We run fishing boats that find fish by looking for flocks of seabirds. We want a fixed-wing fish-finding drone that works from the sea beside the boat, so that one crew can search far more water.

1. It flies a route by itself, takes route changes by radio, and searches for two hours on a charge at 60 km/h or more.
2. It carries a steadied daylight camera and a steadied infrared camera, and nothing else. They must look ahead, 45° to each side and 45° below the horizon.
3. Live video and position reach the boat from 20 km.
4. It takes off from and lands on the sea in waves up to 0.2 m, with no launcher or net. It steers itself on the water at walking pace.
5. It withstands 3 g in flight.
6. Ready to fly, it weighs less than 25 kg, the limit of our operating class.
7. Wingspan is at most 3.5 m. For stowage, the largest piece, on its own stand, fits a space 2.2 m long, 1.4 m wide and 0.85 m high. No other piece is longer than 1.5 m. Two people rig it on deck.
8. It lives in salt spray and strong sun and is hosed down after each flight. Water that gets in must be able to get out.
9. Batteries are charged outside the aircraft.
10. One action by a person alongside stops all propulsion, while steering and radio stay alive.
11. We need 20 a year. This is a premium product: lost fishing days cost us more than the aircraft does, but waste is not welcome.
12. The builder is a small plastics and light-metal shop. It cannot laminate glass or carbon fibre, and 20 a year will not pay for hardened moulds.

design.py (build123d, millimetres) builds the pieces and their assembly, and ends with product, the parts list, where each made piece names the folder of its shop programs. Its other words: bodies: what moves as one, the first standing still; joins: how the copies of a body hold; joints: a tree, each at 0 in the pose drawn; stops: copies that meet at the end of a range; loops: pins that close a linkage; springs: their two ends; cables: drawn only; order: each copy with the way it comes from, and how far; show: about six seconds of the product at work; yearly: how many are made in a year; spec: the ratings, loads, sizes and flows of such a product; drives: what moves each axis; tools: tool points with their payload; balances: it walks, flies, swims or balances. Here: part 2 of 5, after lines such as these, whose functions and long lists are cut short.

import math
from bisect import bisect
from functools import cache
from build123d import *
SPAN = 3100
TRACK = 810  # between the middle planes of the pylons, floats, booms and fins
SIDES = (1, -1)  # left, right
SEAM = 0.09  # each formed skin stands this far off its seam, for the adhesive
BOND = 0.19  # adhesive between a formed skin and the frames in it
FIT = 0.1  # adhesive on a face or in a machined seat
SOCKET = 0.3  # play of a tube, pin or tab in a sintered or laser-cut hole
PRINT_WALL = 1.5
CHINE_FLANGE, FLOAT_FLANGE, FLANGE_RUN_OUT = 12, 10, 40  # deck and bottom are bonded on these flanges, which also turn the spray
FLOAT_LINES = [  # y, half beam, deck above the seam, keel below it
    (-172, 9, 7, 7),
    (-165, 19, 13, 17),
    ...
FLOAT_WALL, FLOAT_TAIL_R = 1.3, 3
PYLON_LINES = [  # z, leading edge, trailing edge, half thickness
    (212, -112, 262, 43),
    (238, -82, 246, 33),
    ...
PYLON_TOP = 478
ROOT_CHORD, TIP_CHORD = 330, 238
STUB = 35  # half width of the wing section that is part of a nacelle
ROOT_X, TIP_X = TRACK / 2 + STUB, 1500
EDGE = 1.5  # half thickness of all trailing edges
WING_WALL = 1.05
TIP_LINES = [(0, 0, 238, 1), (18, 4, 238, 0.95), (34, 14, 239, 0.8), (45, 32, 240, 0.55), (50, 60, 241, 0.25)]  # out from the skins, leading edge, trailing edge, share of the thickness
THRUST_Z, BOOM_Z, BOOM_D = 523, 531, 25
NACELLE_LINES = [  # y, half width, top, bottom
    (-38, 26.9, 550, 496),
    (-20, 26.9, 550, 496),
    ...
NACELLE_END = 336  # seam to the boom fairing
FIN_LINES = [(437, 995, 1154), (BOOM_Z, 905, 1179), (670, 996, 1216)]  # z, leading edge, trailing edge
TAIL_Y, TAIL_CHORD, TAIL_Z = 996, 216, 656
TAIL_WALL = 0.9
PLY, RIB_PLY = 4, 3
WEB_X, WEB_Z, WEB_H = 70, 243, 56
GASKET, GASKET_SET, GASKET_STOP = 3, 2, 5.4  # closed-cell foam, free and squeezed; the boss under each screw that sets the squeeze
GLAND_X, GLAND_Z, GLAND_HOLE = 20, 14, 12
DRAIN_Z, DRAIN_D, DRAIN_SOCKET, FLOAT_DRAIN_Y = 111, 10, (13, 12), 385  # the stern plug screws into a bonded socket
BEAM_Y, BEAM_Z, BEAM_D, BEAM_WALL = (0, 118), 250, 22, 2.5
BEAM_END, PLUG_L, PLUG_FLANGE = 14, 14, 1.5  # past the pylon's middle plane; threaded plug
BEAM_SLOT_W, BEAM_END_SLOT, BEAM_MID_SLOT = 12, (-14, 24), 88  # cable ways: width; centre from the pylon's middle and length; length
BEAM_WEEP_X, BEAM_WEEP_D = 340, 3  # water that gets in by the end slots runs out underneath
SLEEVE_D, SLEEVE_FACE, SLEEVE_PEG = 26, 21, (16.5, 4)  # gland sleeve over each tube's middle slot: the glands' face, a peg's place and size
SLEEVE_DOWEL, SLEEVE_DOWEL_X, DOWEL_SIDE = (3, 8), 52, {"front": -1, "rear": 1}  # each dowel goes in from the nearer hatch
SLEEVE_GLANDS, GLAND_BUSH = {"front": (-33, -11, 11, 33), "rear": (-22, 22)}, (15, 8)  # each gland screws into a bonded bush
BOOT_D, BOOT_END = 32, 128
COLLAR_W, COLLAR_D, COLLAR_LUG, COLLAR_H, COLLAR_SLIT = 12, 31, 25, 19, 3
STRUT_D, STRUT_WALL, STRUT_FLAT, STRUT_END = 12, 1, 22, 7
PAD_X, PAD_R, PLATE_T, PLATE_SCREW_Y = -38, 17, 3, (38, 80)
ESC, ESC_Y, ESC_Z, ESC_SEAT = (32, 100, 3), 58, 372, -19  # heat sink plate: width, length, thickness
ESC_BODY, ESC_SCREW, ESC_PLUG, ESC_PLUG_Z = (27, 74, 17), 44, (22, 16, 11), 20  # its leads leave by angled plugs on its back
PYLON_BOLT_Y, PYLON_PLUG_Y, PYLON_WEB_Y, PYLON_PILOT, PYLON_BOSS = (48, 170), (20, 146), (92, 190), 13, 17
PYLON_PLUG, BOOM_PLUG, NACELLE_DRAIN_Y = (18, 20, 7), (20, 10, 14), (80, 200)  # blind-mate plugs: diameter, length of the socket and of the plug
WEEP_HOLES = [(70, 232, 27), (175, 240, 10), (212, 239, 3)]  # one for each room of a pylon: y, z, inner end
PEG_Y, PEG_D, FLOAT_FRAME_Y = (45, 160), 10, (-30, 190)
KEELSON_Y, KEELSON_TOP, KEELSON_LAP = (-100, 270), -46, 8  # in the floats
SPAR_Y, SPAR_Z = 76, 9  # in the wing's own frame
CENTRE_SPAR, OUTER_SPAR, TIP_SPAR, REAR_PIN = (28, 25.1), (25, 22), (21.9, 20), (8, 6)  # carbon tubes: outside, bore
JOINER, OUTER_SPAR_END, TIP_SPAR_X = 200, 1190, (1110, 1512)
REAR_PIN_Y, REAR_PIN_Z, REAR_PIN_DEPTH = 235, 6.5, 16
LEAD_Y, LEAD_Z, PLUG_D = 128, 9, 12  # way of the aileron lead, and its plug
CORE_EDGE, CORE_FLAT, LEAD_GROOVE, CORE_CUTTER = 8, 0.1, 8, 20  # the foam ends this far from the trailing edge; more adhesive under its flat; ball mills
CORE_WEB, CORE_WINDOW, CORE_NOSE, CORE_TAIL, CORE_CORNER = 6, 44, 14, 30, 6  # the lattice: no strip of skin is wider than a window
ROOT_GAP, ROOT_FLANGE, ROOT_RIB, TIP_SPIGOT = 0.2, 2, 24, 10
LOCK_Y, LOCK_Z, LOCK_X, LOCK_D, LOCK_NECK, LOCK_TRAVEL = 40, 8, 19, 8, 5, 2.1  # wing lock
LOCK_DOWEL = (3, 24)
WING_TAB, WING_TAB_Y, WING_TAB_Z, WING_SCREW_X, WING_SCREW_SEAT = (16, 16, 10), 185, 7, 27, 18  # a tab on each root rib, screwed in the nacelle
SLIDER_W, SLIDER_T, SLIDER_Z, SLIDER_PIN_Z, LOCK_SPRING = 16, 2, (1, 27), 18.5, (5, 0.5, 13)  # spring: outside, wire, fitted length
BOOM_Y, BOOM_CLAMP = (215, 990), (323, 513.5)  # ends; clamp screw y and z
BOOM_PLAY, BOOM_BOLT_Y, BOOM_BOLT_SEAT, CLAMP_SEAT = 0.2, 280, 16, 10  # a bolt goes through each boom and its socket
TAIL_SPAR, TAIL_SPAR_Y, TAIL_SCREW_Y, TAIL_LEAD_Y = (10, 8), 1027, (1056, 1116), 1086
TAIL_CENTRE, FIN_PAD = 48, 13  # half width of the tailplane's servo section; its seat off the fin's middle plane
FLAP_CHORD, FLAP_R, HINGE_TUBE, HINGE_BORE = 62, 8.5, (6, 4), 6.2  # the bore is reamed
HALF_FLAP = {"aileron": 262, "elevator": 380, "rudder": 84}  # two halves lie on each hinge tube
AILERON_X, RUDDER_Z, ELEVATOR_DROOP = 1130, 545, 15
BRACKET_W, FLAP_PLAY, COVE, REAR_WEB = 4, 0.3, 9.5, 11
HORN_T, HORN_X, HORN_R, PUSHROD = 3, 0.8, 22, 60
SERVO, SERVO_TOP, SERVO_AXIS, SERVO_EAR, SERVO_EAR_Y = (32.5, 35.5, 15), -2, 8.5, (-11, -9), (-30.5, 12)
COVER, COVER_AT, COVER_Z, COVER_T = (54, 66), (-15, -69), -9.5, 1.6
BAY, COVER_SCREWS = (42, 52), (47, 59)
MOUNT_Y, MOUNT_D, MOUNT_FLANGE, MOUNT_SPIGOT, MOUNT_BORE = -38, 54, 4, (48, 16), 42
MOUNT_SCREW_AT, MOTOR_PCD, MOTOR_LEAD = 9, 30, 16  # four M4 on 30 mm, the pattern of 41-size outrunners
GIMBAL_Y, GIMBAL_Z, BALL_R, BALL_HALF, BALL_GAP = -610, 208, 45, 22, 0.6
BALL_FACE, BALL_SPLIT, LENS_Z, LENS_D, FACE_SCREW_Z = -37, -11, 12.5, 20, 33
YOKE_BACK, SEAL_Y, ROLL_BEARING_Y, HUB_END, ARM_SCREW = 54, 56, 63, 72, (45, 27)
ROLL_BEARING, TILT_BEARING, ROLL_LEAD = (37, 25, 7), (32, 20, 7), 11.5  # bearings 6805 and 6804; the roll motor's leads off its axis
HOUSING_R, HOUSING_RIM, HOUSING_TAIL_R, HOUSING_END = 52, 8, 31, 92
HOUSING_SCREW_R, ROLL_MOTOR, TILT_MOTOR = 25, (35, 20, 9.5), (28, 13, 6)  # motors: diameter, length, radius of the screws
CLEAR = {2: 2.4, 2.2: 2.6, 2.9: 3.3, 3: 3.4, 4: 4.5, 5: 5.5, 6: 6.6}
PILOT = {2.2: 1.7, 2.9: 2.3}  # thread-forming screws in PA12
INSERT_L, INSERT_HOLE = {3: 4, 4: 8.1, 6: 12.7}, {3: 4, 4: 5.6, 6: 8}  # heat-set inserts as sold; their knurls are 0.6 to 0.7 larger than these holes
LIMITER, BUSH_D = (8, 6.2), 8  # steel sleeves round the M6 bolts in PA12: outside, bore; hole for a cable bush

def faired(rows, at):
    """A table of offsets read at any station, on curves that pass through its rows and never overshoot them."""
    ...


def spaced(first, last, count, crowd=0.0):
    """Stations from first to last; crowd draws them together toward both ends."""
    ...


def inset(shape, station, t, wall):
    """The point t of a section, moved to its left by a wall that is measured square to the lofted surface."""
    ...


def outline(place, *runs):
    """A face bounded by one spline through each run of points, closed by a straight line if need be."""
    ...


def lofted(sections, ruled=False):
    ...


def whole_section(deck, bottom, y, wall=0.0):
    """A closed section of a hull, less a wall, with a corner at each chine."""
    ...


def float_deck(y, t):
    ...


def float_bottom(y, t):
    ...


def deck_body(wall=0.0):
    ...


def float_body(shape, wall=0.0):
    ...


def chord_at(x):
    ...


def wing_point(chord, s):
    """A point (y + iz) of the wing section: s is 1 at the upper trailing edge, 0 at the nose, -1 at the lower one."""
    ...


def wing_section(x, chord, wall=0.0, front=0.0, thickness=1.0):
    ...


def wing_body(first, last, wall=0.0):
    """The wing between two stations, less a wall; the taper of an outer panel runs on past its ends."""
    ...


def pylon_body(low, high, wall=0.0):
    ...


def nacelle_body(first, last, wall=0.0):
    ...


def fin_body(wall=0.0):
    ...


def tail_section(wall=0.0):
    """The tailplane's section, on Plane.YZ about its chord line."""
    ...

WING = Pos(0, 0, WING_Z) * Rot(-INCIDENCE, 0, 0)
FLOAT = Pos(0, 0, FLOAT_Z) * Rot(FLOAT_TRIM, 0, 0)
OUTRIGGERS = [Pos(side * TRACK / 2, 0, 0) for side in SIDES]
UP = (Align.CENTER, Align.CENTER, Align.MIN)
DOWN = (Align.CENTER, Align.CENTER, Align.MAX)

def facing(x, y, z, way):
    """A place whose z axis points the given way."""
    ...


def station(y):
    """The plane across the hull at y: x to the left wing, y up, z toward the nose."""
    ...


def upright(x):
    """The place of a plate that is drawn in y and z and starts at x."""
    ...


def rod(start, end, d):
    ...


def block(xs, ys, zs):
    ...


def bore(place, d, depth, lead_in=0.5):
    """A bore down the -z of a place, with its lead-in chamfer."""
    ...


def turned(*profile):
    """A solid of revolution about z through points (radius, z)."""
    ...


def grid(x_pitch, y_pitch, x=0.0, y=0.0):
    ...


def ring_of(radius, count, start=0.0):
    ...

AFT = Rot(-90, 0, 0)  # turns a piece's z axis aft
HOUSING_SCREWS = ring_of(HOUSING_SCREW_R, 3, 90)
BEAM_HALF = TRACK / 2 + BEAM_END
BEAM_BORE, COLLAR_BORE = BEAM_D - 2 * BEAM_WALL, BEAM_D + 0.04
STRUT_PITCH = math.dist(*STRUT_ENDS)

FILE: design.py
def make_cross_tube():
    with BuildPart() as tube:
        with BuildSketch(Plane.YZ):
            Circle(BEAM_D / 2)
            Circle(BEAM_BORE / 2, mode=Mode.SUBTRACT)
        extrude(amount=BEAM_HALF - PLUG_FLANGE, both=True)
        with BuildSketch():
            with Locations([(side * (TRACK / 2 + BEAM_END_SLOT[0]), 0) for side in SIDES]):
                SlotOverall(BEAM_END_SLOT[1], BEAM_SLOT_W)
        extrude(amount=BEAM_D, mode=Mode.SUBTRACT)
        with BuildSketch(Plane.XZ):  # in the rear wall, where bending leaves the tube unstressed
            SlotOverall(BEAM_MID_SLOT, BEAM_SLOT_W)
        extrude(amount=-BEAM_D, mode=Mode.SUBTRACT)
        add(rod((SLEEVE_DOWEL_X, -BEAM_D, 0), (SLEEVE_DOWEL_X, BEAM_D, 0), SLEEVE_DOWEL[0] + FIT), mode=Mode.SUBTRACT)
        with Locations([(side * BEAM_WEEP_X, 0) for side in SIDES]):
            Cylinder(BEAM_WEEP_D / 2, BEAM_D, align=DOWN, mode=Mode.SUBTRACT)
    return tube.part


def make_tube_plug():
    r, flange = (BEAM_BORE - SOCKET) / 2, BEAM_D / 2 - 0.5
    with BuildPart() as plug:
        add(turned((0, 0), (flange, 0), (flange, -PLUG_FLANGE), (r, -PLUG_FLANGE), (r, 0.5 - PLUG_L), (r - 0.5, -PLUG_L), (0, -PLUG_L)))
        Hole(3)  # M6
    return plug.part


def make_gland_sleeve(name):
    """Bonded over a tube's middle slot, so that its glands are the only ways into the hull; pegs hold it in the webs, and a dowel holds the tube in it."""
    half, (peg_y, peg_d) = WEB_X - PLY / 2 - FIT, SLEEVE_PEG
    with BuildPart() as sleeve:
        add(rod((-half, 0, 0), (half, 0, 0), SLEEVE_D))
        with BuildSketch(station(0)):
            SlotOverall(2 * SLEEVE_GLANDS[name][-1] + 20, 20)
        extrude(amount=-SLEEVE_FACE)
        for side in SIDES:
            add([block((side * half, side * (half - 3)), (0, peg_y + 4), (-5, 5)), rod((side * half, peg_y, 0), (side * (half + PLY - 0.5), peg_y, 0), peg_d)])
        add(rod((SLEEVE_DOWEL_X, 0, 0), (SLEEVE_DOWEL_X, DOWEL_SIDE[name] * (BEAM_BORE / 2 + SLEEVE_DOWEL[1]), 0), 8))
        add([bore(facing(side * half, 0, 0, (side, 0, 0)), BEAM_D + SOCKET, half) for side in SIDES], mode=Mode.SUBTRACT)
        add(rod((SLEEVE_DOWEL_X, 0, 0), (SLEEVE_DOWEL_X, DOWEL_SIDE[name] * SLEEVE_D, 0), SLEEVE_DOWEL[0] + SOCKET), mode=Mode.SUBTRACT)
        for x in SLEEVE_GLANDS[name]:
            add([bore(facing(x, SLEEVE_FACE, 0, (0, 1, 0)), GLAND_BUSH[0] + SOCKET, GLAND_BUSH[1], 0.3), rod((x, 0, 0), (x, SLEEVE_FACE, 0), GLAND_HOLE + SOCKET)], mode=Mode.SUBTRACT)
    return sleeve.part


def make_tube_boot():
    with BuildPart() as boot:
        add(rod((60, 0, BEAM_Z), (BOOT_END, 0, BEAM_Z), BOOT_D))
        fillet(boot.edges().sort_by(Axis.X)[-1], 3)
        add(Pos(0, -sum(BEAM_Y) / 2, 0) * deck_body(-FIT), mode=Mode.SUBTRACT)
        add(rod((50, 0, BEAM_Z), (BOOT_END, 0, BEAM_Z), BEAM_D + SOCKET), mode=Mode.SUBTRACT)
    return boot.part


def collar_outline(root=3.5):
    with BuildSketch() as profile:
        Circle(COLLAR_D / 2)
        Rectangle(COLLAR_LUG + 6, COLLAR_H, align=(Align.MIN, Align.CENTER))
        fillet(profile.vertices().filter_by(lambda v: 5 < v.X < COLLAR_LUG), root)
        fillet(profile.vertices().group_by(Axis.X)[-1], 1)
    return profile.sketch


def make_strut_collar():
    """A slit collar, its bore along z; one M5 screw draws it shut and holds the strut on its lug."""
    with BuildPart() as collar:
        with BuildSketch():
            add(collar_outline())
            Circle(COLLAR_BORE / 2, mode=Mode.SUBTRACT)
            Rectangle(2 * COLLAR_LUG, COLLAR_SLIT, align=(Align.MIN, Align.CENTER), mode=Mode.SUBTRACT)
        extrude(amount=COLLAR_W / 2, both=True)
        add(rod((COLLAR_LUG, 0, 0), (COLLAR_LUG, COLLAR_H, 0), CLEAR[5]), mode=Mode.SUBTRACT)
        add(rod((COLLAR_LUG, 0, 0), (COLLAR_LUG, -COLLAR_H, 0), 5), mode=Mode.SUBTRACT)  # M5
    return collar.part


def make_strut():
    """A tube with both ends pressed flat."""
    length, flat_w, blend = STRUT_PITCH + 2 * STRUT_END, math.pi * (STRUT_D - STRUT_WALL) / 2 + STRUT_WALL, 1.2 * STRUT_D
    slot = lambda x, w, h: Plane.YZ.offset(x) * Face(Wire([*(Edge.make_three_point_arc((s * (w - h) / 2, -s * h / 2), (s * w / 2, 0), (s * (w - h) / 2, s * h / 2)) for s in SIDES),
                                                           *(Edge.make_line((s * (w - h) / 2, s * h / 2), (-s * (w - h) / 2, s * h / 2)) for s in SIDES)]))
    shape = lambda wall: [slot(x, w - 2 * wall, h - 2 * wall) for x, w, h in ((0, STRUT_D + 0.02, STRUT_D), (length / 2 - STRUT_FLAT - blend, STRUT_D + 0.02, STRUT_D), (length / 2 - STRUT_FLAT, flat_w, 2 * STRUT_WALL + 0.02 * bool(wall)))]
    with BuildPart() as strut:
        loft(shape(0), ruled=True)
        loft(shape(STRUT_WALL), ruled=True, mode=Mode.SUBTRACT)
        extrude(shape(0)[-1], amount=STRUT_FLAT, dir=(1, 0, 0))
        with Locations((STRUT_PITCH / 2, 0)):
            Hole(CLEAR[5] / 2)
        mirror(about=Plane.YZ)
    return strut.part


def make_pylon_plate():
    with BuildPart() as plate:
        with BuildSketch():
            with Locations((sum(BEAM_Y) / 2, 0)):
                SlotCenterToCenter(BEAM_Y[1] - BEAM_Y[0], 2 * PAD_R)
            with Locations([(y, 0) for y in BEAM_Y]):
                Circle((BEAM_D + 0.4) / 2, mode=Mode.SUBTRACT)
            with Locations([(y, 0) for y in PLATE_SCREW_Y]):
                Circle(CLEAR[2.9] / 2, mode=Mode.SUBTRACT)
        extrude(amount=PLATE_T)
    return plate.part


def float_flange():
    nose, tail = FLOAT_LINES[0][0], FLOAT_LINES[-1][0]
    edge = [(p.real, p.imag) for y in spaced(nose + 3, tail - 3, 24, 0.85) for p in [inset(lambda _, at: complex(faired(FLOAT_LINES, at)[0], at), 0, y, -FLOAT_FLANGE)]]
    with BuildSketch() as plan:
        with BuildLine():
            Spline(*edge)
            mirror(about=Plane.YZ)
            for (x, y), end in ((edge[0], nose - FLOAT_FLANGE - 2), (edge[-1], tail + FLOAT_FLANGE + 2)):
                ThreePointArc((x, y), (0, end), (-x, y))
        make_face()
    return plan.sketch


def float_half(shape, up, wall=0.0):
    """The deck or the bottom of a float, less a wall, with its tail rounded."""
    with BuildPart() as half:
        add(float_body(shape, wall) & block((-100, 100), (-300, 600), (up * (SEAM - wall / 10), up * 100)))
        fillet(half.faces().sort_by(Axis.Y)[-1].edges().filter_by(GeomType.LINE, reverse=True), FLOAT_TAIL_R - wall)
    return half.part


def float_shell(shape, up):
    with BuildPart() as shell:
        add(float_half(shape, up))
        extrude(Pos(0, 0, up * SEAM) * float_flange(), amount=FLOAT_WALL, dir=(0, 0, up))
        add(float_half(shape, up, FLOAT_WALL), mode=Mode.SUBTRACT)
    return shell.part


FLOAT_DRAIN_Z = faired(FLOAT_LINES, FLOAT_DRAIN_Y)[1]


def make_float_deck():
    with BuildPart() as deck:
        add(float_shell(float_deck, 1))
        with Locations([(0, y, 0) for y in (*PEG_Y, FLOAT_DRAIN_Y)]):
            Cylinder(PEG_D / 2, 100, align=UP, mode=Mode.SUBTRACT)
    return deck.part


def make_float_bottom():
    return float_shell(float_bottom, -1)


def make_float_frame(y):
    y += RIB_PLY * (y > 0)
    with BuildPart() as frame:
        with BuildSketch():
            add(station(y).to_local_coords(whole_section(float_deck, float_bottom, y, FLOAT_WALL + BOND)))
            with Locations((0, -8)):
                Circle(30, mode=Mode.SUBTRACT)
            with Locations((0, KEELSON_TOP - KEELSON_LAP)):
                Rectangle(RIB_PLY + SOCKET, 40, align=(Align.CENTER, Align.MAX), mode=Mode.SUBTRACT)
        extrude(amount=RIB_PLY)
    return frame.part


def make_float_keelson():
    """Drawn in y and z; it stiffens the keel, and its notches place both frames."""
    plane = Plane.YZ.offset(RIB_PLY / 2)
    with BuildPart() as keelson:
        with BuildSketch():
            add(plane.to_local_coords((float_body(float_bottom, FLOAT_WALL + BOND) & block((-100, RIB_PLY / 2), KEELSON_Y, (-100, KEELSON_TOP))).faces().filter_by(Plane.YZ).sort_by(Axis.X)[-1]))
            with Locations([(y + RIB_PLY / 2, KEELSON_TOP) for y in FLOAT_FRAME_Y]):
                Rectangle(RIB_PLY + SOCKET, 2 * KEELSON_LAP, mode=Mode.SUBTRACT)
        extrude(amount=RIB_PLY)
    return keelson.part


def pylon_pad(wall=0.0):
    with BuildPart() as pad:
        with BuildSketch(Plane.YZ.offset(PAD_X + 2 * wall)):
            with Locations((sum(BEAM_Y) / 2, BEAM_Z)):
                SlotCenterToCenter(BEAM_Y[1] - BEAM_Y[0], 2 * (PAD_R - wall))
        extrude(amount=-PAD_X - 8)
    return pad.part


@cache
def make_left_pylon():
    foot = PYLON_LINES[0][0]
    inboard = lambda x, y, z: facing(x, y, z, (-1, 0, 0))
    with BuildPart() as room:
        add([pylon_body(foot + 2, PYLON_TOP - 3, PRINT_WALL), pylon_pad(PRINT_WALL)])
        add(FLOAT * float_body(float_deck, -FIT - PRINT_WALL), mode=Mode.SUBTRACT)
        add([rod((-50, y, BEAM_Z), (50, y, BEAM_Z), BEAM_D + 6) for y in BEAM_Y], mode=Mode.SUBTRACT)
        add([rod((PAD_X, y, BEAM_Z), (PAD_X + 10, y, BEAM_Z), 7) for y in PLATE_SCREW_Y], mode=Mode.SUBTRACT)
        add([rod((0, y, PYLON_TOP - 18), (0, y, PYLON_TOP), PYLON_BOSS) for y in PYLON_BOLT_Y], mode=Mode.SUBTRACT)
        add([rod((0, y, PYLON_TOP - 12), (0, y, PYLON_TOP), PYLON_PLUG[0] + 4) for y in PYLON_PLUG_Y], mode=Mode.SUBTRACT)
        add([block((-40, 40), (y - 1.5, y + 1.5), (PYLON_TOP - 17, PYLON_TOP)) for y in PYLON_BOLT_Y], mode=Mode.SUBTRACT)  # ribs from the inserts' bosses to both walls
        add(block((-40, ESC_SEAT + 9), (ESC_Y - ESC[0] / 2 - 2, ESC_Y + ESC[0] / 2 + 2), (ESC_Z - ESC[1] / 2 - 2, ESC_Z + ESC[1] / 2 + 2)), mode=Mode.SUBTRACT)
        with BuildSketch([station(y) for y in PYLON_WEB_Y]):
            with Locations((0, 350)):
                Rectangle(120, 300)
            with Locations([(0, z) for z in (262, 310, 370, 430)]):
                Circle(4.5, mode=Mode.SUBTRACT)
        extrude(amount=1.2, mode=Mode.SUBTRACT)
        with BuildSketch(station(PYLON_WEB_Y[0])):  # the middle room is reached through here when the speed controller is out
            with Locations((0, ESC_Z - 8)):
                RectangleRounded(30, 132, 12)
        extrude(amount=1.2)
    with BuildPart() as pylon:
        add([pylon_body(foot, PYLON_TOP), pylon_pad()])
        add(FLOAT * float_body(float_deck, -FIT), mode=Mode.SUBTRACT)
        add([FLOAT * rod((0, y, 36), (0, y, 43), PEG_D - 0.4) for y in PEG_Y])
        add([rod((0, y, PYLON_TOP), (0, y, PYLON_TOP + 2.5), PYLON_PILOT) for y in PYLON_BOLT_Y])  # pilots in the nacelle
        add(room.part, mode=Mode.SUBTRACT)
        for y in BEAM_Y:
            add(bore(inboard(PAD_X, y, BEAM_Z), BEAM_D + SOCKET, BEAM_END - PAD_X), mode=Mode.SUBTRACT)
            add([rod((0, y, BEAM_Z), (50, y, BEAM_Z), LIMITER[0] + SOCKET), rod((BEAM_END + 4, y, BEAM_Z), (50, y, BEAM_Z), 14)], mode=Mode.SUBTRACT)
            add(block((-20, -2), (y - BEAM_SLOT_W / 2, y + BEAM_SLOT_W / 2), (BEAM_Z, BEAM_Z + 14.5)), mode=Mode.SUBTRACT)
        add([rod((PAD_X, y, BEAM_Z), (PAD_X + 8, y, BEAM_Z), PILOT[2.9]) for y in PLATE_SCREW_Y], mode=Mode.SUBTRACT)
        with Locations(inboard(ESC_SEAT, ESC_Y, ESC_Z)):
            Box(ESC[0] + 0.6, ESC[1] + 0.6, 20, align=UP, mode=Mode.SUBTRACT)
            Box(ESC_BODY[0] + 2, ESC_BODY[1] + 2, 10, align=DOWN, mode=Mode.SUBTRACT)
            with Locations([(0, side * ESC_SCREW) for side in SIDES]):
                Cylinder(PILOT[2.9] / 2, 7.5, align=DOWN, mode=Mode.SUBTRACT)
        with Locations([(0, y, PYLON_TOP + 2.5) for y in PYLON_BOLT_Y]):
            Cylinder(INSERT_HOLE[6] / 2, INSERT_L[6], align=DOWN, mode=Mode.SUBTRACT)
            Cylinder(CLEAR[6] / 2, 17, align=DOWN, mode=Mode.SUBTRACT)
        add([bore(Pos(0, y, PYLON_TOP), PYLON_PLUG[0] + SOCKET, 13) for y in PYLON_PLUG_Y], mode=Mode.SUBTRACT)
        add([rod((0, y, PYLON_TOP - 4), (0, y, PYLON_TOP), 5) for y in NACELLE_DRAIN_Y], mode=Mode.SUBTRACT)
        add([rod((x, y, z), (50, y, z), 4) for y, z, x in WEEP_HOLES], mode=Mode.SUBTRACT)
    return pylon.part


def make_right_pylon():
    return mirror(make_left_pylon(), Plane.YZ)


# ================================================================ control surfaces: places
WEDGE = math.degrees(math.asin((FLAP_R - EDGE) / FLAP_CHORD))  # half the angle of a control surface


def aileron_hinge(side):
    """The hinge's frame in the wing's own; it lies parallel to the trailing edge and to the flat underside."""
    on_underside = lambda x, s: Vector(side * x, wing_point(chord_at(x), s).real, wing_point(chord_at(x), s).imag)
    edge = on_underside(AILERON_X, -1)
    along = (on_underside(AILERON_X + 200, -1) - edge).normalized() * side
    up = along.cross(edge - on_underside(AILERON_X, -0.65)).normalized()
    centre = edge - up.cross(along) * math.sqrt(FLAP_CHORD ** 2 - (FLAP_R - EDGE) ** 2) + up * FLAP_R
    return Plane(centre + along * side * (AILERON_X - abs(centre.X)), along, up).location


def rudder_hinge(side):
    """The hinge's frame in the fin's own, with the horn outboard."""
    (low, _, low_edge), _, (high, _, high_edge) = FIN_LINES
    along = Vector(0, high_edge - low_edge, high - low).normalized()
    edge = low_edge + (high_edge - low_edge) * (RUDDER_Z - low) / (high - low)
    return Plane((0, edge - FLAP_CHORD / along.Z, RUDDER_Z), along * side, (-side, 0, 0)).location


ELEVATOR_HINGE = Pos(0, TAIL_Y + TAIL_CHORD - FLAP_CHORD, TAIL_Z)
TAIL_BAY = Rot(2, 0, 0)  # a servo cover follows the tail's skin
CONTROLS = {  # kind, hinge, the servo bay turned about it, the surface turned about it (trailing edge up), throw each way
    "left aileron": ("aileron", WING * aileron_hinge(1), Location(), -WEDGE, 20),
    "right aileron": ("aileron", WING * aileron_hinge(-1), Location(), -WEDGE, 20),
    "elevator": ("elevator", ELEVATOR_HINGE, TAIL_BAY, -ELEVATOR_DROOP, 25),
    "left rudder": ("rudder", OUTRIGGERS[0] * rudder_hinge(1), TAIL_BAY, 0, 25),
    "right rudder": ("rudder", OUTRIGGERS[1] * rudder_hinge(-1), TAIL_BAY, 0, 25),
}


def flap_span(kind):
    return 2 * HALF_FLAP[kind] + 3 * BRACKET_W + HORN_T + 4 * FLAP_PLAY


def bracket_places(kind):
    end = (flap_span(kind) - BRACKET_W) / 2
    return -end, HORN_X - FLAP_PLAY - BRACKET_W / 2, end


def flap_notch(kind):
    with BuildPart() as notch:
        with BuildSketch():
            with Locations((0, -COVE)):
                RectangleRounded(flap_span(kind) + 2, FLAP_CHORD + COVE + 12, 3.5, align=(Align.CENTER, Align.MIN))
        extrude(amount=40, both=True)
    return notch.part


def bracket_slots(kind):
    return [block((x - (BRACKET_W + SOCKET) / 2, x + (BRACKET_W + SOCKET) / 2), (-REAR_WEB - RIB_PLY - 1, -COVE), (-3 - SOCKET / 2, 3 + SOCKET / 2)) for x in bracket_places(kind)]


def bay_prism(size, low, high, grow=0.0):
    with BuildPart() as prism:
        with BuildSketch(Plane.XY.offset(low)):
            with Locations(COVER_AT):
                RectangleRounded(size[0] + 2 * grow, size[1] + 2 * grow, 3.5 + grow)
        extrude(amount=high - low)
    return prism.part


def bay_cuts(depth):
    """The seat of a servo cover, the way in for the servo, and the screws' pilot holes."""
    seat = COVER_Z + COVER_T
    return [bay_prism(COVER, seat - 12, seat, 0.3), bay_prism(BAY, seat - 1, depth), *(rod((x, y, seat), (x, y, seat + 5.7), PILOT[2.2]) for x, y in grid(*COVER_SCREWS, *COVER_AT))]


# ================================================================ control surfaces: pieces
def flap_section(wall=0.0):
    lean = math.radians(WEDGE)
    nose = (FLAP_R - wall) * complex(math.sin(lean), math.cos(lean))
    tail = FLAP_CHORD - 5 * wall
    edge = nose.imag - (tail - nose.real) * math.tan(lean)
    with BuildSketch() as section:
        with BuildLine():
            Polyline((nose.real, -nose.imag), (tail, -edge), (tail, edge), (nose.real, nose.imag))
            ThreePointArc((nose.real, nose.imag), (wall - FLAP_R, 0), (nose.real, -nose.imag))
        make_face()
    return section.sketch


def make_half_flap(kind):
    length = HALF_FLAP[kind]
    bays = max(1, round(length / 90))
    pitch = (length - 3) / bays
    with BuildPart() as flap:
        with BuildSketch(Plane.YZ):
            add(flap_section())
        extrude(amount=length)
        with BuildSketch([Plane.YZ.offset(3 + k * pitch) for k in range(bays)]):
            add(flap_section(TAIL_WALL))
        extrude(amount=pitch - 3, mode=Mode.SUBTRACT)
        with BuildSketch(Plane.YZ):
            Circle((HINGE_TUBE[0] + SOCKET) / 2)
            with Locations((14, 0), (26, 0)):
                Circle(3.5)  # powder and water run out
        extrude(amount=length, mode=Mode.SUBTRACT)
    return flap.part


def make_horn():
    with BuildPart() as horn:
        with BuildSketch():
            add(flap_section())
            Polygon((-3, -5), (-3, -HORN_R), (3.6, -HORN_R - 1.7), (16, -5), align=None)
            with Locations((0, -HORN_R)):
                Circle(4.2)
                Circle(1, mode=Mode.SUBTRACT)  # M2
            Circle((HINGE_TUBE[0] + SOCKET) / 2, mode=Mode.SUBTRACT)
        extrude(amount=HORN_T)
    return horn.part


def make_hinge_bracket():
    with BuildPart() as bracket:
        with BuildSketch():
            Circle(6)
            Rectangle(REAR_WEB, 12, align=(Align.MAX, Align.CENTER))
            Rectangle(REAR_WEB + RIB_PLY, 6, align=(Align.MAX, Align.CENTER))
            Circle(HINGE_BORE / 2, mode=Mode.SUBTRACT)
        extrude(amount=BRACKET_W / 2, both=True)
        chamfer(bracket.faces().sort_by(Axis.X)[0].edges(), 0.4)
    return bracket.part


def make_servo_cover():
    seat = COVER_Z + COVER_T
    with BuildPart() as cover:
        add(bay_prism(COVER, COVER_Z, seat))
        with BuildSketch(Plane.YZ.offset(SERVO_EAR[0])):  # posts for the servo's ears
            with Locations([(y - PUSHROD, 0) for y in SERVO_EAR_Y]):
                with Locations((0, (seat + 5) / 2)):
                    Rectangle(6.4, 5 - seat)
                Circle(PILOT[2.2] / 2, mode=Mode.SUBTRACT)
        extrude(amount=-10)
        with BuildSketch(Plane.XY.offset(COVER_Z)):
            with Locations((HORN_X + HORN_T / 2, -PUSHROD)):
                RectangleRounded(HORN_T + 1.6, 27, 1)
            with Locations(grid(*COVER_SCREWS, *COVER_AT)):
                Circle(CLEAR[2.2] / 2)
        extrude(amount=COVER_T, mode=Mode.SUBTRACT)
    return cover.part


def make_servo_frame():
    with BuildPart() as frame:
        add(bay_prism(COVER, SKIN_ROOM - FLAP_R, -1.2, 5))
        add(bay_prism(COVER, COVER_Z + COVER_T, -2, -0.3))  # stands in the skin's opening
        add(bay_cuts(5)[1:], mode=Mode.SUBTRACT)
        add(bay_prism(COVER, -5.8, 0, 6) - bay_prism(COVER, -6, 1), mode=Mode.SUBTRACT)
    return frame.part


# ================================================================ wing
SKIN_X = {"centre": (STUB - TRACK / 2 + BOND, TRACK / 2 - STUB - BOND), "outer": (ROOT_X + ROOT_GAP + ROOT_FLANGE + BOND, TIP_X - BOND)}
SKIN_ROOM = WING_WALL + BOND


def skin_body(side, wall=0.0):
    """The body that a pair of skins is cut from: side 0 is the centre panel."""
    return wing_body(side * (ROOT_X - 20), side * (TIP_X + 20), wall) if side else wing_body(-TRACK / 2, TRACK / 2, wall)


def make_wing_skin(side, upper):
    with BuildPart() as skin:
        add(skin_body(side) & block([x * (side or 1) for x in SKIN_X["outer" if side else "centre"]], (-10, 400), (SEAM, 60) if upper else (-30, -SEAM)))
        add(skin_body(side, WING_WALL), mode=Mode.SUBTRACT)
        if side:
            add(aileron_hinge(side) * flap_notch("aileron"), mode=Mode.SUBTRACT)
            if not upper:
                add(aileron_hinge(side) * bay_prism(COVER, -20, -3, 0.3), mode=Mode.SUBTRACT)
    return skin.part


def core_frame(side):
    """The frame of a foam core in the wing's own: its flat underside lies on z = 0."""
    under = lambda x, s: Vector(x * (side or 1), *(lambda p: (p.real, p.imag))(wing_point(chord_at(x), s)))
    first, last = (ROOT_X, TIP_X) if side else (0, TRACK / 2)
    start = under(first, -0.75)
    up = (under(last, -0.75) - start).cross(under(first, -0.98) - start).normalized() * (side or 1)
    return Plane(start + up * (SKIN_ROOM + CORE_FLAT), Vector(0, 1, 0).cross(up), up).location


def core_grooves(side):
    """Grooves from above, in the wing's frame: y, z, width, from x, to x, and the radius of the ball mill."""
    if not side:
        return [(SPAR_Y, SPAR_Z, CENTRE_SPAR[0] + SOCKET, -TRACK / 2, TRACK / 2, CORE_CUTTER / 2), (REAR_PIN_Y, REAR_PIN_Z, REAR_PIN[0] + SOCKET, -TRACK / 2, TRACK / 2, LEAD_GROOVE / 2)]
    bay = abs((aileron_hinge(side) * Pos(*COVER_AT)).position.X)
    return [(SPAR_Y, SPAR_Z, OUTER_SPAR[0] + SOCKET, side * TRACK / 2, side * (OUTER_SPAR_END + 12), CORE_CUTTER / 2), (SPAR_Y, SPAR_Z, TIP_SPAR[0] + SOCKET, side * OUTER_SPAR_END, side * SPAN / 2, CORE_CUTTER / 2),
            (LEAD_Y, LEAD_Z, LEAD_GROOVE + SOCKET, side * TRACK / 2, side * (bay - BAY[0] / 2 + 10), LEAD_GROOVE / 2)]


def core_section(side, x):
    """A foam core's section at x, in the core's frame: flat underneath from a fifth of the chord on."""
    chord, frame = chord_at(x), Plane(core_frame(side))
    curve = [inset(lambda _, s: wing_point(chord, -s), 0, s, SKIN_ROOM) for s in spaced(-math.sqrt(1 - CORE_EDGE / chord), 0.45, 37)]
    points = [complex(*tuple(frame.to_local_coords(Vector(x, p.real, p.imag)))[1:]) for p in curve]
    return outline(lambda p: (x - frame.origin.X, p.real, p.imag), [complex(points[0].real), points[0]], [*points[:-1], complex(points[-1].real)])


def core_blank(side):
    ends = [side * x for x in (ROOT_X + ROOT_GAP + ROOT_RIB + BOND, TIP_X - TIP_SPIGOT - BOND)] if side else SKIN_X["centre"]
    return lofted([core_section(side, x) for x in ends], ruled=True)


def on_core(side, x, y):
    """A place on a core's underside, measured from the aileron's hinge."""
    hinge = Plane(core_frame(side).inverse() * aileron_hinge(side) * Pos(x, y, 0))
    return Pos(hinge.origin.X, hinge.origin.Y) * Rot(0, 0, math.degrees(math.atan2(hinge.x_dir.Y, hinge.x_dir.X)))


CORE_POCKETS = [((COVER[0] + 10.6, COVER[1] + 10.6), 7), (BAY, 17)]  # for the servo's frame and for the servo: size, depth


def core_openings(side):
    """What is cut right through a core, in its frame: windows between its ribs and its spanwise webs, and the notch for the aileron and its web."""
    origin, notch, before_web = core_frame(side).position, flap_span("aileron") / 2 + 3 + CORE_CORNER, FLAP_CHORD + REAR_WEB + RIB_PLY + CORE_WEB
    if side:
        servo = abs((aileron_hinge(side) * Pos(*COVER_AT)).position.X)
        inner, outer = AILERON_X - notch - CORE_WEB, AILERON_X + notch + CORE_WEB
        ribs = [*spaced(ROOT_X + ROOT_RIB + CORE_WEB, inner, 3), servo - 40, servo + 40, outer, TIP_X - TIP_SPIGOT - CORE_WEB]
    else:
        servo, inner, outer, ribs = None, 0, 0, spaced(SKIN_X["centre"][0] + CORE_WEB, SKIN_X["centre"][1] - CORE_WEB, 5)
    bed = CENTRE_SPAR[0] / 2 + 4
    with BuildSketch() as openings:
        for first, last in zip(ribs, ribs[1:]):
            ends = (first + CORE_WEB / 2, last - CORE_WEB / 2)
            rear = [chord_at(x) - (before_web if inner <= first < outer else CORE_TAIL) for x in ends]
            strips = [([CORE_NOSE] * 2, [SPAR_Y - bed] * 2)]
            if not side:
                strips += [([SPAR_Y + bed] * 2, [REAR_PIN_Y - 8] * 2), ([REAR_PIN_Y + 8] * 2, rear)]
            elif not first < servo < last:
                behind_lead = SPAR_Y + bed + CORE_WINDOW
                strips += [([SPAR_Y + bed] * 2, [behind_lead] * 2), ([behind_lead + CORE_WEB] * 2, rear)]
            for front, back in strips:
                count = math.ceil((back[0] - front[0] + CORE_WEB) / (CORE_WINDOW + CORE_WEB))
                for k in range(count):
                    edge = lambda end, n, less: (ends[end] * (side or 1) - origin.X, front[end] + (back[end] - front[end] + CORE_WEB) * n / count - less - origin.Y)
                    Polygon(*[edge(0, k, 0), edge(1, k, 0), edge(1, k + 1, CORE_WEB), edge(0, k + 1, CORE_WEB)][::side or 1], align=None)
        if side:
            with Locations(on_core(side, 0, -REAR_WEB - RIB_PLY - BOND)):
                Rectangle(2 * notch, 100, align=(Align.CENTER, Align.MIN))
        fillet(openings.vertices(), CORE_CORNER)
    return openings.sketch

def make_wing_core(side):
    """A lattice of rigid closed-cell foam: it holds the spars in their places, keeps the skins from buckling, and backs their seams at nose and tail."""
    frame = core_frame(side)
    lean = Plane(frame).z_dir
    with BuildPart() as core:
        add(core_blank(side))
        for y, z, width, first, last, cutter in core_grooves(side):
            with BuildPart(mode=Mode.PRIVATE) as groove:
                with BuildSketch(Plane.YZ.offset(first)):
                    with Locations(Pos(y, z) * Rot(0, 0, math.degrees(math.atan2(lean.Z, lean.Y)))):
                        SlotCenterPoint((25, 0), (50, 0), width)
                extrude(amount=last - first)
                fillet(groove.faces().sort_by(Axis.X)[-1 if last > first else 0].edges(), cutter)
            add(frame.inverse() * groove.part, mode=Mode.SUBTRACT)
        for size, depth in CORE_POCKETS if side else ():
            with BuildSketch(on_core(side, *COVER_AT)):
                RectangleRounded(*size, 3.5)
            extrude(amount=depth, mode=Mode.SUBTRACT)
        extrude(core_openings(side), amount=50, dir=(0, 0, 1), mode=Mode.SUBTRACT)
    return core.part


def make_rear_web(side):
    """Closes the wing ahead of an aileron and carries its hinge brackets; drawn on the plane y = -REAR_WEB of the hinge's frame."""
    hinge, half = aileron_hinge(side), flap_span("aileron") / 2 + 2
    room = hinge.inverse() * skin_body(side, WING_WALL)
    cut = station(-REAR_WEB).to_local_coords((room & block((-half, half), (-REAR_WEB - 1, -REAR_WEB), (-30, 30))).faces().sort_by(Axis.Y)[-1])
    with BuildPart() as web:
        with BuildSketch():
            Polygon(*[(v.X, v.Y) for v in sorted(cut.vertices(), key=lambda v: math.atan2(v.Y, v.X))], align=None)
            with Locations([(x, 0) for x in bracket_places("aileron")]):
                Rectangle(BRACKET_W + SOCKET, 6 + SOCKET, mode=Mode.SUBTRACT)
        extrude(amount=RIB_PLY)
    return web.part


@cache
def make_left_root_rib():
    face = ROOT_X + ROOT_GAP
    across_rib = lambda y, z, d, first=face - 1, last=face + ROOT_RIB + 1: rod((first, y, z), (last, y, z), d)
    holes = [(SPAR_Y, SPAR_Z, OUTER_SPAR[0]), (LOCK_Y, LOCK_Z, LOCK_D), (LEAD_Y, LEAD_Z, PLUG_D), (REAR_PIN_Y, REAR_PIN_Z, REAR_PIN[0])]
    with BuildPart() as rib:
        add(wing_body(face, face + ROOT_FLANGE))
        add(wing_body(face + 1, face + ROOT_RIB, SKIN_ROOM) & block((0, SPAN), (0, ROOT_CHORD - 20), (-50, 50)))
        pocket = wing_body(face + ROOT_FLANGE, face + ROOT_RIB + 2, SKIN_ROOM + PRINT_WALL) & block((0, SPAN), (0, ROOT_CHORD - 32), (-50, 50))
        add(pocket.cut(*(block((0, SPAN), (y - d / 2 - 2, y + d / 2 + 2), (-50, 50)) for y, _, d in holes)), mode=Mode.SUBTRACT)
        add([across_rib(y, z, d + SOCKET) for y, z, d in holes], mode=Mode.SUBTRACT)
        add(block((face, face + 12), (WING_TAB_Y - 3, WING_TAB_Y + 3), (-50, 50)) & wing_body(face + 1, face + ROOT_RIB, SKIN_ROOM + 0.5))  # web behind the tab
        with Locations((face - WING_TAB[0] / 2, WING_TAB_Y, WING_TAB_Z)):
            Box(*WING_TAB)
        chamfer(rib.faces().sort_by(Axis.X)[0].edges(), 1)
        with Locations((TRACK / 2 + WING_SCREW_X, WING_TAB_Y, WING_TAB_Z + WING_TAB[2] / 2)):
            Cylinder(INSERT_HOLE[4] / 2, INSERT_L[4], align=DOWN, mode=Mode.SUBTRACT)
            Cylinder(CLEAR[4] / 2, WING_TAB[2], align=DOWN, mode=Mode.SUBTRACT)
    return rib.part


def make_right_root_rib():
    return mirror(make_left_root_rib(), Plane.YZ)


@cache
def make_left_wing_tip():
    sections = lambda rows, wall: [wing_section(TIP_X + out, rear - front - 20 * bool(wall), wall, front, share) for out, front, rear, share in rows]
    with BuildPart() as tip:
        loft(sections(TIP_LINES, 0))
        add(wing_body(TIP_X - TIP_SPIGOT, TIP_X + 1, SKIN_ROOM) & block((0, SPAN), (0, TIP_CHORD - 20), (-50, 50)))
        room = lofted(sections([(-12, 1, TIP_CHORD - 8, 1), (2, 1, TIP_CHORD - 8, 1), (18, 6, TIP_CHORD - 8, 0.94), (36, 20, TIP_CHORD - 8, 0.7)], SKIN_ROOM + 1.2), ruled=True)
        add(room - block((0, TIP_SPAR_X[1] + 2), (SPAR_Y - 13, SPAR_Y + 13), (-50, 50)), mode=Mode.SUBTRACT)
        add(bore(facing(TIP_X - TIP_SPIGOT, SPAR_Y, SPAR_Z, (-1, 0, 0)), TIP_SPAR[0] + SOCKET, TIP_SPAR_X[1] - TIP_X + TIP_SPIGOT), mode=Mode.SUBTRACT)
    return tip.part


def make_right_wing_tip():
    return mirror(make_left_wing_tip(), Plane.YZ)


LOCK_REACH = STUB + ROOT_GAP - LOCK_X  # from the root rib's face to the middle of the pin's neck
LOCK_GROOVE, LOCK_CONE = (LOCK_REACH - SLIDER_T / 2 - 0.2, LOCK_REACH + SLIDER_T / 2 + 0.2), (3, 7)  # the neck's faces; the cone's point and length


def make_lock_pin():
    """Along z from the root rib's face: the shank is bonded below, the neck and the cone stand above."""
    r, neck, (near, far), (point, cone) = LOCK_D / 2, LOCK_NECK / 2, LOCK_GROOVE, LOCK_CONE
    return turned((0, -ROOT_RIB), (r - 0.5, -ROOT_RIB), (r, 0.5 - ROOT_RIB), (r, near), (neck, near), (neck, far), (r, far), (r, far + 2), (point / 2, far + 2 + cone), (0, far + 2 + cone))


def make_lock_slider():
    low, high = SLIDER_Z
    with BuildPart() as slider:
        with BuildSketch() as plate:
            with Locations((0, (low + high) / 2)):
                Rectangle(SLIDER_W, high - low)
            fillet(plate.vertices().group_by(Axis.Y)[-1], 4)
            with Locations((0, low)):
                Rectangle(3, 8)  # tang in the spring
            with Locations((0, LOCK_Z + LOCK_TRAVEL)):
                Circle(LOCK_NECK / 2 + LOCK_TRAVEL + 0.05, mode=Mode.SUBTRACT)
            with Locations((0, SLIDER_PIN_Z + LOCK_TRAVEL / 2)):
                SlotCenterToCenter(LOCK_TRAVEL - SOCKET, LOCK_DOWEL[0] + SOCKET, rotation=90, mode=Mode.SUBTRACT)
        extrude(amount=SLIDER_T)
    return slider.part


def make_lock_spring():
    outside, wire, fitted = LOCK_SPRING
    return turned((outside / 2 - wire, 0), (outside / 2, 0), (outside / 2, fitted), (outside / 2 - wire, fitted))


# ================================================================ nacelles
MOUNT = Pos(0, MOUNT_Y, THRUST_Z) * Rot(90, 0, 0)  # z points forward from the nacelle's face
MOUNT_SCREWS = [Rot(0, 0, angle) * Pos(0, 0, -MOUNT_SCREW_AT) * Rot(0, 90, 0) for angle in (45, 135, 225, 315)]
MOUNT_SCREW_SEAT = MOUNT_D / 2 - 0.6
BOLT_SEAT = PYLON_TOP + 8


@cache
def make_left_nacelle():
    nose = NACELLE_LINES[0][0]
    spanwise = lambda y, z, d, first=-50, last=50: WING * rod((first, y, z), (last, y, z), d)
    outboard = lambda y, z, side=1: WING * facing(side * STUB, y, z, (side, 0, 0))
    clamp_y, clamp_z = BOOM_CLAMP
    with BuildPart() as room:
        add([nacelle_body(nose + 17, clamp_y - 10, PRINT_WALL), WING * wing_body(2 - STUB, STUB - 2, PRINT_WALL) & block((-50, 50), (0, clamp_y - 24), (0, 700)), pylon_body(PYLON_TOP + 3, 504, PRINT_WALL)])
        add([spanwise(SPAR_Y, SPAR_Z, CENTRE_SPAR[0] + 5), spanwise(LEAD_Y, LEAD_Z, PLUG_D + 4, STUB - 12)], mode=Mode.SUBTRACT)
        add([spanwise(REAR_PIN_Y, REAR_PIN_Z, REAR_PIN[0] + 4, side * (STUB - REAR_PIN_DEPTH - 2), side * 50) for side in SIDES], mode=Mode.SUBTRACT)
        add([rod((0, y, PYLON_TOP), (0, y, 600), 15) for y in PYLON_BOLT_Y], mode=Mode.SUBTRACT)
        add([rod((0, y, PYLON_TOP), (0, y, PYLON_TOP + PYLON_PLUG[2]), PYLON_PLUG[0] + 4) for y in PYLON_PLUG_Y], mode=Mode.SUBTRACT)
        add([rod((0, y, PYLON_TOP), (0, y, BOLT_SEAT), PYLON_BOSS) for y in PYLON_BOLT_Y], mode=Mode.SUBTRACT)
        add(WING * block((STUB - WING_TAB[0] - 2, 50), (WING_TAB_Y - WING_TAB[1] / 2 - 2, WING_TAB_Y + WING_TAB[1] / 2 + 2), (WING_TAB_Z - 9, 50)), mode=Mode.SUBTRACT)
        add([rod((-50, BOOM_BOLT_Y, BOOM_Z), (50, BOOM_BOLT_Y, BOOM_Z), 13), rod((0, BOOM_Y[0] - BOOM_PLUG[1], BOOM_Z), (0, BOOM_Y[0], BOOM_Z), BOOM_PLUG[0] + 4)], mode=Mode.SUBTRACT)
        add(WING * block((LOCK_X - 10, 50), (LOCK_Y - 11, LOCK_Y + 11), (-16, 50)), mode=Mode.SUBTRACT)
        add(rod((0, BOOM_Y[0] - 2, BOOM_Z), (0, NACELLE_END, BOOM_Z), BOOM_D + 3), mode=Mode.SUBTRACT)
        with BuildSketch(station(BOOM_Y[0] + 2)):  # frame at the foot of the boom socket
            with Locations((0, BOOM_Z)):
                Rectangle(100, 140)
            with Locations([(x, BOOM_Z + z) for x, z in ((0, -30), (20, 0), (-20, 0))]):
                Circle(3.5, mode=Mode.SUBTRACT)
        extrude(amount=2, mode=Mode.SUBTRACT)
    with BuildPart() as nacelle:
        add([nacelle_body(nose, NACELLE_END), WING * wing_body(-STUB, STUB), pylon_body(PYLON_TOP, PYLON_LINES[-1][0])])
        add(room.part, mode=Mode.SUBTRACT)
        add(bore(MOUNT, MOUNT_SPIGOT[0] + SOCKET, 18), mode=Mode.SUBTRACT)
        with Locations([MOUNT * place * Pos(0, 0, MOUNT_SCREW_SEAT) for place in MOUNT_SCREWS]):
            Cylinder(3.1, 3, align=UP, mode=Mode.SUBTRACT)
            Cylinder(CLEAR[3] / 2, 5, align=DOWN, mode=Mode.SUBTRACT)
        add([spanwise(SPAR_Y, SPAR_Z, CENTRE_SPAR[0] + SOCKET), spanwise(LEAD_Y, LEAD_Z, PLUG_D + SOCKET, STUB - 14)], mode=Mode.SUBTRACT)
        add([bore(outboard(REAR_PIN_Y, REAR_PIN_Z, side), REAR_PIN[0] + SOCKET, REAR_PIN_DEPTH + 0.5) for side in SIDES], mode=Mode.SUBTRACT)
        for y in PYLON_BOLT_Y:
            add([rod((0, y, PYLON_TOP), (0, y, PYLON_TOP + 3), PYLON_PILOT + 2 * SOCKET), rod((0, y, PYLON_TOP), (0, y, 600), LIMITER[0] + SOCKET), rod((0, y, BOLT_SEAT), (0, y, 600), 11)], mode=Mode.SUBTRACT)
        add([bore(facing(0, y, PYLON_TOP, (0, 0, -1)), PYLON_PLUG[0] + SOCKET, PYLON_PLUG[2] + 1) for y in PYLON_PLUG_Y], mode=Mode.SUBTRACT)
        add([rod((0, y, PYLON_TOP), (0, y, PYLON_TOP + 4), 5) for y in NACELLE_DRAIN_Y], mode=Mode.SUBTRACT)
        with BuildSketch(Plane(WING * upright(-STUB))):  # the leads are laid through this window, which the centre panel then closes
            with Locations((LEAD_Y + 18, LEAD_Z + 1)):
                SlotOverall(96, 22)
        extrude(amount=3, mode=Mode.SUBTRACT)
        # wing lock
        add(bore(outboard(LOCK_Y, LOCK_Z), LOCK_D + SOCKET, STUB - LOCK_X + 11), mode=Mode.SUBTRACT)
        add(WING * block((LOCK_X - SLIDER_T / 2 - 0.2, LOCK_X + SLIDER_T / 2 + 0.2), (LOCK_Y - SLIDER_W / 2 - 0.2, LOCK_Y + SLIDER_W / 2 + 0.2), (SLIDER_Z[0] - LOCK_TRAVEL - 0.8, 50)), mode=Mode.SUBTRACT)
        add(WING * rod((LOCK_X, LOCK_Y, SLIDER_Z[0] - LOCK_SPRING[2]), (LOCK_X, LOCK_Y, 50), LOCK_SPRING[0] + 0.6), mode=Mode.SUBTRACT)
        add(spanwise(LOCK_Y, SLIDER_PIN_Z, LOCK_DOWEL[0] + SOCKET, STUB - LOCK_DOWEL[1] - 0.5), mode=Mode.SUBTRACT)
        add(spanwise(LOCK_Y, SLIDER_Z[0] - LOCK_SPRING[2] - 0.5, 2.5, LOCK_X), mode=Mode.SUBTRACT)  # drains the spring's well
        # pocket for the root rib's tab, and its screw
        with Locations(WING * Pos(STUB - WING_TAB[0] / 2, WING_TAB_Y, WING_TAB_Z)):
            Box(WING_TAB[0] + 1, WING_TAB[1] + 2 * SOCKET, WING_TAB[2] + SOCKET, mode=Mode.SUBTRACT)
        with Locations(WING * Pos(WING_SCREW_X, WING_TAB_Y, WING_SCREW_SEAT)):
            Cylinder(4.8, 40, align=UP, mode=Mode.SUBTRACT)
            Cylinder(CLEAR[4] / 2, WING_SCREW_SEAT - WING_TAB_Z, align=DOWN, mode=Mode.SUBTRACT)
        # boom socket, its clamp and its cross bolt
        add(bore(facing(0, NACELLE_END, BOOM_Z, (0, 1, 0)), BOOM_D + BOOM_PLAY, NACELLE_END - BOOM_Y[0]), mode=Mode.SUBTRACT)
        add(rod((0, BOOM_Y[0], BOOM_Z), (0, clamp_y - 14, BOOM_Z), BOOM_D + SOCKET), mode=Mode.SUBTRACT)  # only the slit end grips
        add(rod((0, BOOM_Y[0] - BOOM_PLUG[1] - 1, BOOM_Z), (0, BOOM_Y[0] + 1, BOOM_Z), BOOM_PLUG[0] + SOCKET), mode=Mode.SUBTRACT)
        for y, z, seat in ((clamp_y, clamp_z, CLAMP_SEAT), (BOOM_BOLT_Y, BOOM_Z, BOOM_BOLT_SEAT)):
            add(Pos(0, y, z) * Rot(0, 90, 0) * turned((0, -40), (CLEAR[4] / 2, -40), (CLEAR[4] / 2, seat), (4.75, seat), (4.75, 40), (0, 40)), mode=Mode.SUBTRACT)
            with BuildSketch(Plane.YZ.offset(-seat)):
                with Locations((y, z)):
                    RegularPolygon((7 + SOCKET) / 2, 6, major_radius=False)
            extrude(amount=seat - 40, mode=Mode.SUBTRACT)
        add(block((-0.75, 0.75), (clamp_y - 26, NACELLE_END), (PYLON_TOP, BOOM_Z)), mode=Mode.SUBTRACT)
    return nacelle.part


def make_right_nacelle():
    return mirror(make_left_nacelle(), Plane.YZ)


def make_boom_fairing():
    first, last = NACELLE_END + BOND, NACELLE_LINES[-1][0]
    with BuildPart() as fairing:
        add(nacelle_body(first, last))
        add(nacelle_body(first + 2, last - 90, 1.2), mode=Mode.SUBTRACT)
        add(rod((0, first, BOOM_Z), (0, last, BOOM_Z), BOOM_D + SOCKET), mode=Mode.SUBTRACT)
        add(rod((0, first, BOOM_Z - 26), (0, first + 3, BOOM_Z - 26), 10), mode=Mode.SUBTRACT)  # powder and water run out
    return fairing.part


def make_motor_mount():
    spigot_d, spigot_l = MOUNT_SPIGOT
    with BuildPart() as mount:
        add(turned((5, MOUNT_FLANGE), (MOUNT_D / 2 - 0.5, MOUNT_FLANGE), (MOUNT_D / 2, MOUNT_FLANGE - 0.5), (MOUNT_D / 2, 0), (spigot_d / 2, 0), (spigot_d / 2, 0.5 - spigot_l),
                   (spigot_d / 2 - 0.5, -spigot_l), (MOUNT_BORE / 2, -spigot_l), (MOUNT_BORE / 2, 0), (5, 0)))
        with Locations([(x, y, MOUNT_FLANGE) for x, y in ring_of(MOTOR_PCD / 2, 4, 45)]):
            Hole(CLEAR[4] / 2, MOUNT_FLANGE)
        with Locations((0, -MOTOR_LEAD, MOUNT_FLANGE)):
            Hole(4, MOUNT_FLANGE)
        with Locations([place * Pos(0, 0, spigot_d / 2) for place in MOUNT_SCREWS]):
            Cylinder(1.5, 5, align=DOWN, mode=Mode.SUBTRACT)  # M3
    return mount.part


# ================================================================ tail
TAIL_END = TRACK / 2 - FIN_PAD
TAIL_REAR = TAIL_Y + TAIL_CHORD - FLAP_CHORD - REAR_WEB  # the face that the elevator's brackets stand on


def tail_prism(first, last, wall=0.0, rear=TAIL_REAR):
    with BuildPart() as prism:
        with BuildSketch(Plane.YZ.offset(first)):
            add(tail_section(wall))
            Rectangle(2 * rear, 60, mode=Mode.INTERSECT)
        extrude(amount=last - first)
    return prism.part


def tail_bores(first, last):
    return [rod((first, TAIL_SPAR_Y, 0), (last, TAIL_SPAR_Y, 0), TAIL_SPAR[0] + SOCKET), rod((first, TAIL_LEAD_Y, 0), (last, TAIL_LEAD_Y, 0), 12)]


def make_tailplane_panel():
    first, last = TAIL_CENTRE + FIT, TAIL_END
    hinge = Pos(0, 0, -TAIL_Z) * ELEVATOR_HINGE
    with BuildPart() as panel:
        add(tail_prism(first, last))
        ribs = spaced(first + 1, last - 11, 5)
        add([tail_prism(a + 1, b - 0.2, TAIL_WALL, TAIL_REAR - 1.2) for a, b in zip(ribs, ribs[1:])], mode=Mode.SUBTRACT)
        add([*tail_bores(first, last), hinge * bracket_slots("elevator")[2]], mode=Mode.SUBTRACT)
        with Locations([facing(last, y, 0, (1, 0, 0)) for y in TAIL_SCREW_Y]):
            Cylinder(INSERT_HOLE[4] / 2, INSERT_L[4], align=DOWN, mode=Mode.SUBTRACT)
            Cylinder(CLEAR[4] / 2, 13, align=DOWN, mode=Mode.SUBTRACT)
    return panel.part


def make_tailplane_centre():
    hinge = Pos(0, 0, -TAIL_Z) * ELEVATOR_HINGE
    bay = hinge * TAIL_BAY
    with BuildPart() as centre:
        add(tail_prism(-TAIL_CENTRE, TAIL_CENTRE))
        add(tail_prism(2 - TAIL_CENTRE, TAIL_CENTRE - 2, TAIL_WALL, TAIL_REAR - 4.5) - bay * bay_prism(COVER, -20, -1.2, 1.5), mode=Mode.SUBTRACT)
        add([*tail_bores(-TAIL_CENTRE, TAIL_CENTRE), hinge * bracket_slots("elevator")[1], *(bay * cut for cut in bay_cuts(8))], mode=Mode.SUBTRACT)
    return centre.part


def make_fin(side):
    hinge = rudder_hinge(side)
    bay, tail = hinge * TAIL_BAY, Pos(0, 0, TAIL_Z)
    half, nose = flap_span("rudder") / 2 + 1, FIN_LINES[1][1]
    inboard = -side * FIN_PAD
    with BuildPart() as room:
        add(fin_body(TAIL_WALL + 0.1))
        add(hinge * block((-half - 1.5, half + 1.5), (-REAR_WEB - 1.5, 200), (-40, 40)), mode=Mode.SUBTRACT)
        add([hinge * block((x - 4, x + 4), (-REAR_WEB - 6, 0), (-40, 40)) for x in bracket_places("rudder")], mode=Mode.SUBTRACT)
        add(bay * bay_prism(COVER, -30, -1.2, 1.5), mode=Mode.SUBTRACT)
        add(block((-30, 30), (nose - 5, BOOM_Y[1] + 2), (BOOM_Z - 14.5, BOOM_Z + 14.5)), mode=Mode.SUBTRACT)
        add([rod((-30, y, TAIL_Z), (30, y, TAIL_Z), d) for y, d in ((TAIL_SPAR_Y, 15), *((y, 11) for y in TAIL_SCREW_Y))], mode=Mode.SUBTRACT)
        with BuildSketch([Plane.XY.offset(z) for z in (478, 606)]):
            with Locations((0, 1060)):
                Rectangle(60, 400)
                with Locations((0, -25), (0, 26)):
                    Circle(6, mode=Mode.SUBTRACT)
        extrude(amount=1, mode=Mode.SUBTRACT)
    with BuildPart() as fin:
        add(fin_body())
        add(Pos(0, nose - 8, BOOM_Z) * AFT * turned((0, 0), (13.4, 0), (14.2, 20), (14.2, 60), (12, 92), (0, 92)))  # boom socket
        add(tail * tail_prism(*sorted((inboard, -side * 5))))  # seat of the tailplane
        add(block((inboard, 5 * inboard), (0, 2000), (TAIL_Z - 14, 700)), mode=Mode.SUBTRACT)
        add(room.part, mode=Mode.SUBTRACT)
        add(hinge * block((-half, half), (-REAR_WEB, 200), (-40, 40)), mode=Mode.SUBTRACT)
        add([*(hinge * slot for slot in bracket_slots("rudder")), *(bay * cut for cut in bay_cuts(8))], mode=Mode.SUBTRACT)
        add([rod((0, nose - 9, BOOM_Z), (0, BOOM_Y[1], BOOM_Z), BOOM_D + SOCKET), rod((0, nose, BOOM_Z), (0, BOOM_Y[1] + 3, BOOM_Z), 18)], mode=Mode.SUBTRACT)
        add([rod((inboard, TAIL_SPAR_Y, TAIL_Z), (side * 3, TAIL_SPAR_Y, TAIL_Z), TAIL_SPAR[0] + SOCKET), rod((inboard, TAIL_LEAD_Y, TAIL_Z - 1), (0, TAIL_LEAD_Y, TAIL_Z - 1), 12)], mode=Mode.SUBTRACT)
        for y in TAIL_SCREW_Y:
            add([rod((-30, y, TAIL_Z), (30, y, TAIL_Z), CLEAR[4]), rod((side * 3, y, TAIL_Z), (side * 30, y, TAIL_Z), 7.6)], mode=Mode.SUBTRACT)
        add([rod((0, y, FIN_LINES[0][0]), (0, y, FIN_LINES[0][0] + 3), 5) for y in (1030, 1065)], mode=Mode.SUBTRACT)  # powder and water run out
    return fin.part


# ================================================================ camera gimbal: its origin is the ball's centre
CHEEK = BALL_HALF + BALL_GAP
TILT_SCREWS, ROLL_SCREWS = ring_of(TILT_MOTOR[2], 4, 45), ring_of(ROLL_MOTOR[2], 4, 45)
TILT_BASE = BALL_HALF + TILT_MOTOR[1]
CAMERA_SCREWS = [(side * 8, z) for z in (LENS_Z, -LENS_Z) for side in SIDES]
PLATE_Y = BALL_SPLIT + 2  # the camera plate's rear face


def make_gimbal_cowl():
    """Lines the socket in the bow; along z, which points aft."""
    with BuildPart() as cowl:
        add(turned((BALL_R + 2.5, HOUSING_RIM), (HOUSING_R, HOUSING_RIM), (HOUSING_R, 58), (HOUSING_R - 2, 58), (HOUSING_R - 2, HOUSING_RIM + 7), (BALL_R + 2.5, HOUSING_RIM + 4)))
        chamfer(cowl.edges().filter_by(GeomType.CIRCLE).group_by(Axis.Z)[0].sort_by(SortBy.RADIUS)[-1], 1.5)
    return cowl.part


def make_bearing_carrier():
    """Seats for the lip seal and the roll bearing, then the room for the roll motor."""
    front, seat, outside = YOKE_BACK + 1, (ROLL_BEARING[0] + FIT) / 2, HOUSING_TAIL_R - SOCKET / 2
    with BuildPart() as carrier:
        add(turned((16.5, front), (outside, front), (outside, HOUSING_END - 0.4), (outside - 0.4, HOUSING_END), (19.5, HOUSING_END), (19.5, ROLL_BEARING_Y + 8.5), (seat, ROLL_BEARING_Y + 7.5),
                   (seat, ROLL_BEARING_Y), (15, ROLL_BEARING_Y), (15, SEAL_Y + 4), (15.75, SEAL_Y + 4), (15.75, front + 1)))
        with BuildSketch(Plane.XY.offset(front + 2.5)):
            Circle(HOUSING_TAIL_R - 2.5)
            Circle(21.5, mode=Mode.SUBTRACT)
            with Locations(HOUSING_SCREWS):
                Circle(5, mode=Mode.SUBTRACT)
        extrude(amount=HOUSING_END, mode=Mode.SUBTRACT)
        with Locations([(x, y, HOUSING_END) for x, y in HOUSING_SCREWS]):
            Cylinder(INSERT_HOLE[3] / 2, INSERT_L[3], align=DOWN, mode=Mode.SUBTRACT)
            Cylinder(CLEAR[3] / 2, 8, align=DOWN, mode=Mode.SUBTRACT)
    return carrier.part


def make_roll_plate():
    with BuildPart() as plate:
        with BuildSketch():
            Circle(HOUSING_TAIL_R - 0.5)
            with Locations((0, 0), (0, -ROLL_LEAD)):
                Circle(BUSH_D / 2, mode=Mode.SUBTRACT)
            with Locations(HOUSING_SCREWS):
                Circle(CLEAR[3] / 2, mode=Mode.SUBTRACT)
            with Locations(ROLL_SCREWS):
                Circle(CLEAR[2] / 2, mode=Mode.SUBTRACT)
        extrude(amount=2)
    return plate.part


def make_gimbal_gasket():
    with BuildPart() as gasket:
        with BuildSketch():
            Circle(HOUSING_TAIL_R - 0.5)
            Circle(17, mode=Mode.SUBTRACT)
            with Locations(HOUSING_SCREWS):
                Circle((GASKET_STOP + SOCKET) / 2, mode=Mode.SUBTRACT)
        extrude(amount=GASKET)
    return gasket.part


@cache
def yoke_body():
    with BuildPart() as yoke:
        with BuildSketch():
            with BuildLine():
                RadiusArc((0, -BALL_R), (0, BALL_R), -BALL_R)
                Line((0, BALL_R), (0, -BALL_R))
            make_face()
            Rectangle(BALL_R, YOKE_BACK, align=(Align.MIN, Align.MIN))
        revolve(axis=Axis.Y)
        add([rod((-CHEEK, 0, 0), (CHEEK, 0, 0), 2 * (BALL_R + BALL_GAP)), block((-CHEEK, CHEEK), (-60, 22), (-60, 60))], mode=Mode.SUBTRACT)
        add(block((-36, 32), (BALL_R - 1, YOKE_BACK - 2), (-2.5, 2.5)), mode=Mode.SUBTRACT)  # cable groove
        for side in SIDES:  # pockets in both arms
            add(block((side * CHEEK, side * 36), (19, BALL_R + 1), (-19, 19)), mode=Mode.SUBTRACT)
    return yoke.part
